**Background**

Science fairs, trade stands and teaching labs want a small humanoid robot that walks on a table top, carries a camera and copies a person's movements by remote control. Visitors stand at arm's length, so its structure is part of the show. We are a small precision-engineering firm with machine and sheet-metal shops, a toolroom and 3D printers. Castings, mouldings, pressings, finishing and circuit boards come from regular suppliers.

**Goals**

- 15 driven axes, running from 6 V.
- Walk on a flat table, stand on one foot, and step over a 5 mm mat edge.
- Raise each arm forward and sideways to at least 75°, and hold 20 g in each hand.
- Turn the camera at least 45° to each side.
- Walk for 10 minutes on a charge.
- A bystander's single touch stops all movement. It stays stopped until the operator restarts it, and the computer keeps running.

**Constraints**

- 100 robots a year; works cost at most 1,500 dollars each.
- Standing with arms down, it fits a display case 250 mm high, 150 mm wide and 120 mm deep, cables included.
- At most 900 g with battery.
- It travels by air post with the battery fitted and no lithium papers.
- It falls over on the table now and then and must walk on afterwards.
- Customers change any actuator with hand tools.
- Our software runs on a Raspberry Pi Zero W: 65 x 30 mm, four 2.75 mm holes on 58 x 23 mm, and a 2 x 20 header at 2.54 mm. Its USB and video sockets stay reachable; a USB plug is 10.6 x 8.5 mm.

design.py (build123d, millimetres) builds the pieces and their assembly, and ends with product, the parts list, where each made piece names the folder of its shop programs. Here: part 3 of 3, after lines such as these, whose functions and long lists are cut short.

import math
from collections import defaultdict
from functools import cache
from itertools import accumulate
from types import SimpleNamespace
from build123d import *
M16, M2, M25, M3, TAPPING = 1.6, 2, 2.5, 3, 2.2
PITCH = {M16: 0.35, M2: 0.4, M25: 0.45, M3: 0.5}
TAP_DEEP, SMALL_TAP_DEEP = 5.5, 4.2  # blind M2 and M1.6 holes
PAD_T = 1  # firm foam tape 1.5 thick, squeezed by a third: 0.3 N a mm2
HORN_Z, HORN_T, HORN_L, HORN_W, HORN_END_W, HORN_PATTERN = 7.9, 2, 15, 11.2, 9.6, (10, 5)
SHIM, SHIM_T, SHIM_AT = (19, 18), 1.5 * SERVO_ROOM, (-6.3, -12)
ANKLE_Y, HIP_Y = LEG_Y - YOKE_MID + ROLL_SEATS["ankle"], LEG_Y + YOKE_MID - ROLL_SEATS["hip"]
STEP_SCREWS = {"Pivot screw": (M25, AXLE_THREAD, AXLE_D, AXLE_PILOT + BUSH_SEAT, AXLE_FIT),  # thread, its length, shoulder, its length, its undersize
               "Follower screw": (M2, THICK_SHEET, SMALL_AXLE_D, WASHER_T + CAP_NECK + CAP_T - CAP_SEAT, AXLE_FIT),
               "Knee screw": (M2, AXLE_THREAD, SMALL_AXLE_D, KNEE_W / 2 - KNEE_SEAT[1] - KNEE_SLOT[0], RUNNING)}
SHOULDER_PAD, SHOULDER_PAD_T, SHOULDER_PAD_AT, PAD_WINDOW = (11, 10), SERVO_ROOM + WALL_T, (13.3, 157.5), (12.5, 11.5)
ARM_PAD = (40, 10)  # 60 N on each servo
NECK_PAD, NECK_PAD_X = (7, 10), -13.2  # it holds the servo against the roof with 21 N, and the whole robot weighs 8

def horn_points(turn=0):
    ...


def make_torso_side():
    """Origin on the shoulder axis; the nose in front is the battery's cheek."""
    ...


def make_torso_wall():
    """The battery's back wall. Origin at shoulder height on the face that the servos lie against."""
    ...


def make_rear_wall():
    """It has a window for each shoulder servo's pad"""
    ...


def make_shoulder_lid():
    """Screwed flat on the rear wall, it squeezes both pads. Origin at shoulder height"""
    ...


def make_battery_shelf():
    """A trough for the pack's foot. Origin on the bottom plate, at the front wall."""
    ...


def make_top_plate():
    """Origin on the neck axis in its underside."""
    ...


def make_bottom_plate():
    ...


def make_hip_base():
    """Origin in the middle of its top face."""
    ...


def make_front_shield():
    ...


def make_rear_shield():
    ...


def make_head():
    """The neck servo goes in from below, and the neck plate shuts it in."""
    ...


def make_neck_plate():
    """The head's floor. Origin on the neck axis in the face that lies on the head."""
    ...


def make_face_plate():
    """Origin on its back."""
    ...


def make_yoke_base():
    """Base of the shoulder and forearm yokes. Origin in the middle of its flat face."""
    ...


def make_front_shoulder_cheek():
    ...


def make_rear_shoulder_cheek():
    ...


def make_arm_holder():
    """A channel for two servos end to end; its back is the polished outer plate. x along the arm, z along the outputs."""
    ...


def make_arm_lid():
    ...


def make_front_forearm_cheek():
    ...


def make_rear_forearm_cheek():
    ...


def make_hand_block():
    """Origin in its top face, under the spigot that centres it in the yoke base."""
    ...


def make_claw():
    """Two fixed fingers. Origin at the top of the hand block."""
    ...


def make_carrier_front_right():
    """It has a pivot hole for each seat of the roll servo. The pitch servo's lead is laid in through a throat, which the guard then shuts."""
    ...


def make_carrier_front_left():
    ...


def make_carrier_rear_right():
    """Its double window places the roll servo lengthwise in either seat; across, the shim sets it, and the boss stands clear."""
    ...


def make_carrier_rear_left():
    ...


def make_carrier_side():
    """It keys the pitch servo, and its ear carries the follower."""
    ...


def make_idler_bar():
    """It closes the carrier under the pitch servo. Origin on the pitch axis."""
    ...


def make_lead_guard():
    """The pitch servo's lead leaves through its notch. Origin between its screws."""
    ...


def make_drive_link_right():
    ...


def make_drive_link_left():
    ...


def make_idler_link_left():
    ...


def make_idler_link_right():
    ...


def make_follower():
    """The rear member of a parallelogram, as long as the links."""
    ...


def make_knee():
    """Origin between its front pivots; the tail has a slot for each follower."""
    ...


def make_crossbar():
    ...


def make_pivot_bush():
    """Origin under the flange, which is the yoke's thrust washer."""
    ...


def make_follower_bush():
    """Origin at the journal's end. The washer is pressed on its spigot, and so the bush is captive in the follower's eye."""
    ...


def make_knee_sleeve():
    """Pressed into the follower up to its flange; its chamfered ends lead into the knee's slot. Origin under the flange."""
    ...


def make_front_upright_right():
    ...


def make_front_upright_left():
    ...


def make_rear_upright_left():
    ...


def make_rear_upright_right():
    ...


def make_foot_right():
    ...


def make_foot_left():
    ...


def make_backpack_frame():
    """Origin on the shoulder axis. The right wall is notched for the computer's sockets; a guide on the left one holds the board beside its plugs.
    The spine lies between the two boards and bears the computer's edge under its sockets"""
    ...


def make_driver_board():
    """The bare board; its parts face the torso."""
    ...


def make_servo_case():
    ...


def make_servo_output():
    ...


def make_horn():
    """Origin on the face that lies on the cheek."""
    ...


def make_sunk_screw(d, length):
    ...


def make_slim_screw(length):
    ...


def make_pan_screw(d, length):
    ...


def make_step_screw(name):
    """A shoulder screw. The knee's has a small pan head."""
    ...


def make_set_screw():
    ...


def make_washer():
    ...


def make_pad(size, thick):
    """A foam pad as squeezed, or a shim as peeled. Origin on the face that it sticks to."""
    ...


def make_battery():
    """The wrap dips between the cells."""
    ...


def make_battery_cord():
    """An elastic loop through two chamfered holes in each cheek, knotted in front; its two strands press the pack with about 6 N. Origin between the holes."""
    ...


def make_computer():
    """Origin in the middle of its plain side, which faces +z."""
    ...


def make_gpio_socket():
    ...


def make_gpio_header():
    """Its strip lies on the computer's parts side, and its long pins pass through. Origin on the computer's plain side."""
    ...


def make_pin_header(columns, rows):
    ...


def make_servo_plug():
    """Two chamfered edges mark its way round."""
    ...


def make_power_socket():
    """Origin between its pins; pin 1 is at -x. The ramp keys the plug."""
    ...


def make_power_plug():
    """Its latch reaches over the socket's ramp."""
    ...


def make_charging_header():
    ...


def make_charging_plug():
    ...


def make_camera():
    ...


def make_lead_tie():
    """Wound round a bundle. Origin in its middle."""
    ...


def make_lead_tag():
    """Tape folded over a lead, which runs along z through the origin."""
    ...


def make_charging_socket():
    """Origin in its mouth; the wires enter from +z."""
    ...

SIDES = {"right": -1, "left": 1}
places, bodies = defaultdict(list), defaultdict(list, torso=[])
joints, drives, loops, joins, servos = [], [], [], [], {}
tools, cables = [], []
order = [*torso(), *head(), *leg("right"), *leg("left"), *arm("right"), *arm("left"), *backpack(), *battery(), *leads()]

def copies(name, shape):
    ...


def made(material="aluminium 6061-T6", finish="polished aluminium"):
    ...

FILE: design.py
def male(d, length, head=0):
    return [{"male": True, "d": d, "pitch": PITCH[d], "from": [0, 0, -head], "to": [0, 0, -length]}]


def female(d, x, y, top, depth):
    return {"male": False, "d": d, "pitch": PITCH[d], "from": [x, y, top], "to": [x, y, top - depth]}


if __name__ == "__main__":
    assembly = Compound(children=[
        *copies("Bottom plate", make_bottom_plate()),  # Bottom plate
        *copies("Torso wall", make_torso_wall()),  # Torso wall
        *copies("Rear wall", make_rear_wall()),  # Rear wall
        *copies("Battery shelf", make_battery_shelf()),  # Battery shelf
        *copies("Hip base", make_hip_base()),  # Hip base
        *copies("Servo case", make_servo_case()),  # Servo case
        *copies("Servo output", make_servo_output()),  # Servo output
        *copies("Leg servo case", make_servo_case()),  # Leg servo case
        *copies("Leg servo output", make_servo_output()),  # Leg servo output
        *copies("Horn", make_horn()),  # Horn
        *copies("Torso side", make_torso_side()),  # Torso side
        *copies("Top plate", make_top_plate()),  # Top plate
        *copies("Face plate", make_face_plate()),  # Face plate
        *copies("Camera", make_camera()),  # Camera
        *copies("Head", make_head()),  # Head
        *copies("Neck plate", make_neck_plate()),  # Neck plate
        *copies("Neck pad", make_pad(NECK_PAD, PAD_T)),  # Neck pad
        *copies("Shoulder lid", make_shoulder_lid()),  # Shoulder lid
        *copies("Shoulder pad", make_pad(SHOULDER_PAD, SHOULDER_PAD_T)),  # Shoulder pad
        *copies("Servo shim", make_pad(SHIM, SHIM_T)),  # Servo shim
        *copies("Knee", make_knee()),  # Knee
        *copies("Carrier front right", make_carrier_front_right()),  # Carrier front right
        *copies("Idler bar", make_idler_bar()),  # Idler bar
        *copies("Lead guard", make_lead_guard()),  # Lead guard
        *copies("Carrier rear right", make_carrier_rear_right()),  # Carrier rear right
        *copies("Carrier side", make_carrier_side()),  # Carrier side
        *copies("Pivot bush", make_pivot_bush()),  # Pivot bush

        *copies("Follower", make_follower()),  # Follower
        *copies("Knee sleeve", make_knee_sleeve()),  # Knee sleeve
        *copies("Follower bush", make_follower_bush()),  # Follower bush
        *copies("Washer", make_washer()),  # Washer
        *copies("Drive link right", make_drive_link_right()),  # Drive link right
        *copies("Crossbar", make_crossbar()),  # Crossbar
        *copies("Idler link right", make_idler_link_right()),  # Idler link right
        *copies("Front upright right", make_front_upright_right()),  # Front upright right
        *copies("Rear upright right", make_rear_upright_right()),  # Rear upright right
        *copies("Front shield", make_front_shield()),  # Front shield
        *copies("Rear shield", make_rear_shield()),  # Rear shield
        *copies("Foot right", make_foot_right()),  # Foot right
        *copies("Carrier front left", make_carrier_front_left()),  # Carrier front left
        *copies("Carrier rear left", make_carrier_rear_left()),  # Carrier rear left
        *copies("Drive link left", make_drive_link_left()),  # Drive link left
        *copies("Idler link left", make_idler_link_left()),  # Idler link left
        *copies("Front upright left", make_front_upright_left()),  # Front upright left
        *copies("Rear upright left", make_rear_upright_left()),  # Rear upright left
        *copies("Foot left", make_foot_left()),  # Foot left
        *copies("Driver board", make_driver_board()),  # Driver board
        *copies("GPIO socket", make_gpio_socket()),  # GPIO socket
        *copies("Servo header", make_pin_header(3, 4)),  # Servo header
        *copies("Power socket", make_power_socket()),  # Power socket
        *copies("Computer", make_computer()),  # Computer
        *copies("GPIO header", make_gpio_header()),  # GPIO header
        *copies("Servo plug", make_servo_plug()),  # Servo plug
        *copies("Power plug", make_power_plug()),  # Power plug
        *copies("Charging header", make_charging_header()),  # Charging header
        *copies("Charging plug", make_charging_plug()),  # Charging plug
        *copies("Backpack frame", make_backpack_frame()),  # Backpack frame
        *copies("Front shoulder cheek", make_front_shoulder_cheek()),  # Front shoulder cheek
        *copies("Rear shoulder cheek", make_rear_shoulder_cheek()),  # Rear shoulder cheek
        *copies("Front forearm cheek", make_front_forearm_cheek()),  # Front forearm cheek
        *copies("Rear forearm cheek", make_rear_forearm_cheek()),  # Rear forearm cheek
        *copies("Hand block", make_hand_block()),  # Hand block
        *copies("Claw", make_claw()),  # Claw
        *copies("Yoke base", make_yoke_base()),  # Yoke base
        *copies("Arm holder", make_arm_holder()),  # Arm holder
        *copies("Arm lid", make_arm_lid()),  # Arm lid
        *copies("Arm pad", make_pad(ARM_PAD, PAD_T)),  # Arm pad
        *copies("Battery", make_battery()),  # Battery
        *copies("Battery cord", make_battery_cord()),  # Battery cord
        *copies("Lead tie", make_lead_tie()),  # Lead tie
        *copies("Lead tag", make_lead_tag()),  # Lead tag
        *copies("Charging socket", make_charging_socket()),  # Charging socket
        *copies("Screw M2x5", make_sunk_screw(M2, 5)),  # Screw M2x5
        *copies("Screw M2x6", make_sunk_screw(M2, 6)),  # Screw M2x6
        *copies("Screw M1.6x3.5", make_sunk_screw(M16, 3.5)),  # Screw M1.6x3.5
        *copies("Set screw", make_set_screw()),  # Set screw
        *copies("Screw M2x10", make_sunk_screw(M2, 10)),  # Screw M2x10
        *copies("Screw M2x4", make_sunk_screw(M2, 4)),  # Screw M2x4
        *copies("Pivot screw", make_step_screw("Pivot screw")),  # Pivot screw
        *copies("Knee screw", make_step_screw("Knee screw")),  # Knee screw
        *copies("Crossbar screw", make_pan_screw(M25, 6)),  # Crossbar screw
        *copies("Board screw", make_pan_screw(TAPPING, 6.5)),  # Board screw
        *copies("Slim screw M2x5", make_slim_screw(5)),  # Slim screw M2x5
        *copies("Slim screw M2x10", make_slim_screw(10)),  # Slim screw M2x10
        *copies("Follower screw", make_step_screw("Follower screw")),  # Follower screw
        *copies("Screw M1.6x4", make_sunk_screw(M16, 4)),  # Screw M1.6x4
    ])

    SERVO = "metal-gear micro servo 6 V, 0.34 N m, 300:1, 20T spline"
    LEG_SERVO = "coreless metal-gear micro servo 6 V, 0.6 N m, 400:1, aluminium middle case, 20T spline"
    MADE = {
        **{name: made() for name in (
            "Torso side", "Torso wall", "Rear wall", "Battery shelf", "Top plate", "Bottom plate", "Hip base", "Front shield", "Rear shield", "Head", "Yoke base",
            "Front shoulder cheek", "Rear shoulder cheek", "Arm holder", "Arm lid", "Front forearm cheek", "Rear forearm cheek", "Hand block", "Claw",
            "Shoulder lid", "Neck plate", "Carrier side", "Idler bar", "Lead guard", "Follower", "Knee", "Crossbar",
            *[f"{name} {side}" for name in ("Carrier front", "Carrier rear", "Drive link", "Idler link", "Front upright", "Rear upright", "Foot") for side in SIDES])},
        **{name: made("acetal (POM)", "white plastic") for name in ("Pivot bush", "Follower bush", "Knee sleeve")},
        **{name: made("resin", "#d9d9d6 plastic") for name in ("Face plate", "Backpack frame")},
        "Driver board": made("FR4", "green plastic"),
    }

    def pose(seconds, legs=((0, 0), (0, 0)), lean=0, swing=0, lift=15, wave=0, neck=0):
        """legs: (thigh, shin) of the right and the left; lean: over the left foot; swing: the left arm forward; lift: both arms out."""
        move, sway = {"neck": neck}, round(lean * ANKLE_Y / HIP_Y, 1)  # the hips stand wider than the ankles, so they turn less and both soles stay flat
        for (side, s), (thigh, shin) in zip(SIDES.items(), legs):
            move.update({f"{side} thigh": thigh, f"{side} shin": shin, f"{side} hip roll": -s * sway, f"{side} ankle roll": -s * lean,
                         f"{side} shoulder pitch": s * swing, f"{side} shoulder roll": lift, f"{side} elbow": wave})
        return {"move": move, "seconds": seconds}

    BENT, RAISED, AHEAD, BEHIND, LEAN = (25, 25), (55, 45), (35, 8), (8, 35), 15
    SHOW = [pose(0.3, (BENT, BENT)), pose(0.6, (BENT, BENT), LEAN), pose(0.3, (RAISED, BENT), LEAN, 20), pose(0.4, (AHEAD, BEHIND), LEAN, 45),
            pose(0.9, (AHEAD, BEHIND), -LEAN, 10), pose(0.4, (BENT, RAISED), -LEAN, -45), pose(0.3, (BENT, BENT), -LEAN, -20), pose(0.6, (BENT, BENT)),
            pose(0.6, lift=88, wave=55, neck=-45), pose(0.4, lift=88, wave=-20), pose(0.5, lift=88, wave=55, neck=45), pose(0.7, lift=0)]
    product = {
        "name": "Desktop biped robot, 15 axes",
        "yearly": 100,
        "pieces": {
            **{name: {"folder": name.lower().replace(" ", "_"), **words} for name, words in MADE.items()},
            "Servo case": {"bought": SERVO, "finish": "black plastic", "grams": 13},
            "Servo output": {"bought": SERVO, "finish": "steel", "material": "steel", "grams": 1.2, "threads": [female(M2, 0, 0, HORN_Z, TAP_DEEP)]},
            "Leg servo case": {"bought": LEG_SERVO, "finish": "black plastic", "grams": 14.8},
            "Leg servo output": {"bought": LEG_SERVO, "finish": "steel", "material": "steel", "grams": 1.2, "threads": [female(M2, 0, 0, HORN_Z, TAP_DEEP)]},
            # A stock splined horn, which the maker trims and taps to this pattern
            "Horn": {"bought": "servo horn 20T, 4 x M1.6 on 10 x 5", "material": "aluminium", "finish": "aluminium", "grams": 1,
                     "threads": [female(M16, x, y, HORN_T, HORN_T) for x, y in horn_points()]},
            **{f"Screw M{d}x{length}": {"bought": f"countersunk screw JCIS 10-70 M{d}x{length}", "material": "stainless steel 304", "finish": "steel", "threads": male(d, length, 0.6)}
               for d, length in ((M16, 3.5), (M16, 4), (M2, 4), (M2, 5), (M2, 6), (M2, 10))},
            **{f"Slim screw M2x{length}": {"bought": f"slim head screw M2x{length}", "material": "steel", "finish": "blackened steel", "threads": male(M2, length)} for length in (5, 10)},
            **{name: {"bought": f"low head shoulder screw {axle} x {axle_l:g}, M{d}", "material": "steel", "finish": "blackened steel", "threads": male(d, axle_l + length, axle_l)}
               for name, (d, length, axle, axle_l, _) in STEP_SCREWS.items()},
            "Crossbar screw": {"bought": "ISO7045 M2.5x6"},
            "Board screw": {"bought": "TAPPING 2.2x6.5"},
            "Set screw": {"bought": "ISO4026 M3x3"},
            "Washer": {"bought": "nylon washer 4.3 x 8 x 0.5", "material": "PA6", "finish": "white plastic"},
            **{name: {"bought": f"self-adhesive firm polyurethane foam tape 10 x {thick}", "material": "foam", "finish": "black rubber"}
               for name, thick in (("Arm pad", 1.5), ("Neck pad", 1.5), ("Shoulder pad", 6))},
            "Servo shim": {"bought": "self-adhesive laminated aluminium shim 0.6, in layers of 0.05", "material": "aluminium", "finish": "aluminium"},
            "Battery": {"bought": "NiMH battery pack 6 V 900 mAh, 5 x AAA, with PTC protector", "finish": "#0c5a22 plastic", "grams": 68},
            "Battery cord": {"bought": "elastic cord 1.2 mm", "material": "rubber", "finish": "black rubber", "flexible": True},
            "Computer": {"bought": "Raspberry Pi Zero W computer 5 V 1.8 W, without header", "finish": "#1d5c2c plastic", "grams": 9.3},
            "GPIO header": {"bought": "pin header connector 2 x 20, 2.54, 15 mm pins, 3 A", "finish": "black plastic", "grams": 3},
            "Camera": {"bought": "OV5647 mini camera module 3.3 V", "finish": "black plastic", "grams": 2},
            "GPIO socket": {"bought": "pin socket 2 x 20, 2.54, 7.1 high", "finish": "black plastic", "grams": 3},
            "Servo header": {"bought": "pin header 3 x 4, 2.54, 3 A", "finish": "black plastic", "grams": 0.8},
            "Servo plug": {"bought": "JR servo plug 3 A", "finish": "black plastic", "grams": 0.4},
            "Power socket": {"bought": "JST VH header B2P-VH 10 A", "finish": "white plastic", "grams": 0.6},
            "Power plug": {"bought": "JST VH plug VHR-2N 10 A", "finish": "white plastic", "grams": 0.7},
            "Charging header": {"bought": "JST XH header B2B-XH-A 3 A", "finish": "white plastic", "grams": 0.3},
            "Charging plug": {"bought": "JST XH plug XHP-2 3 A", "finish": "white plastic", "grams": 0.2},
            "Charging socket": {"bought": "JST RCY socket 2-pin 3 A", "finish": "black plastic", "grams": 0.6},
            "Lead tie": {"bought": "rubber-coated twist tie 1.8 mm", "material": "rubber", "finish": "black rubber", "flexible": True},
            "Lead tag": {"bought": "vinyl marking tape 10 mm", "material": "PVC", "finish": "#1238b0 plastic", "flexible": True},
        },
        "bodies": dict(bodies),
        "joins": joins,
        "joints": joints,
        "loops": loops,
        "drives": drives,
        "tools": tools,
        "balances": True,
        # Rails. Battery: 6 V, five NiMH cells, by the red and black pair (0.8 mm2) to J1; Q3 and Q6 block a reversed pack. The white and black pair takes 0.3 A
        #   from an outside charger to J2 and a 0.75 A resettable fuse. A charge gives about 15 minutes of walking. SW1 is the main switch.
        #   It and U2 lie in the gate circuits of both rails, so either cuts the servos even while the computer runs on a USB lead.
        #   U4 (INA219) reports the pack's voltage and the servos' current. The computer adds back what this and its own current drop in the pack's 0.2 ohm, and sits
        #   down and halts when that resting voltage has stayed under 5.6 V for 10 s; so load alone halts nothing (walking, a pack of 6 V stands at 5.2 V and reads 6).
        #   Behind that, comparator U2 turns off everything after a second or two under 4.5 V, until the pack is back at 5.85 V; walking at 5.6 V leaves it 4.6 V.
        #   +6V, 3 A walking; the pack's 0.2 ohm let 9 A flow with every servo stalled, until the computer or U2 trips: 10 A fuse, Q3, shunt, Q1, then a 3 A fuse for
        #   each header of four rows.
        #   +5V, 1 A from a pack at 4 to 7.5 V: 2 A fuse, Q6, Q2, step-up converter U5 and step-down converter U6, to pins 2 and 4 of the GPIO socket
        #   (computer 0.35 A, camera 0.25 A, and 0.35 A for what is plugged into its USB socket).
        #   +3V3, 20 mA: regulator U3, to the latch U7 and, on I2C, to the pulse driver U1 (PCA9685), to U4 and to the sensor header J8.
        # Stop: a pat on the lever of SW2, on top of the backpack, clears the latch U7, which cuts the servo rail and the pulses; the computer runs on, and reads this on
        #   GPIO 19. It clears the latch itself by GPIO 26 on a stop command or a lost link; how it can tell a stall has still to be worked out. Letting go of the lever starts nothing: on the operator's command
        #   the computer turns all channels off, sets the latch by an edge on GPIO 20, and wakes the servos one by one.
        # Servos: each holds its motor, H-bridge and potentiometer, and draws STALL_AMPS. Its three-wire lead (0.14 mm2; signal, +6V, ground) ends on the row
        #   of J4 to J7 that CHANNELS gives it; plus is the middle pin, so a plug that is turned round does no harm. There are no brakes and no fan.
        # Camera: 3.3 V and data from the computer's CSI connector, by a flat cable 6 wide that is drawn by its thickness
        "cables": cables,
        "order": order,
        "show": SHOW,
        "spec": {"grams": 820, "volts": 6, "size": [100, 135, 205]},
    }
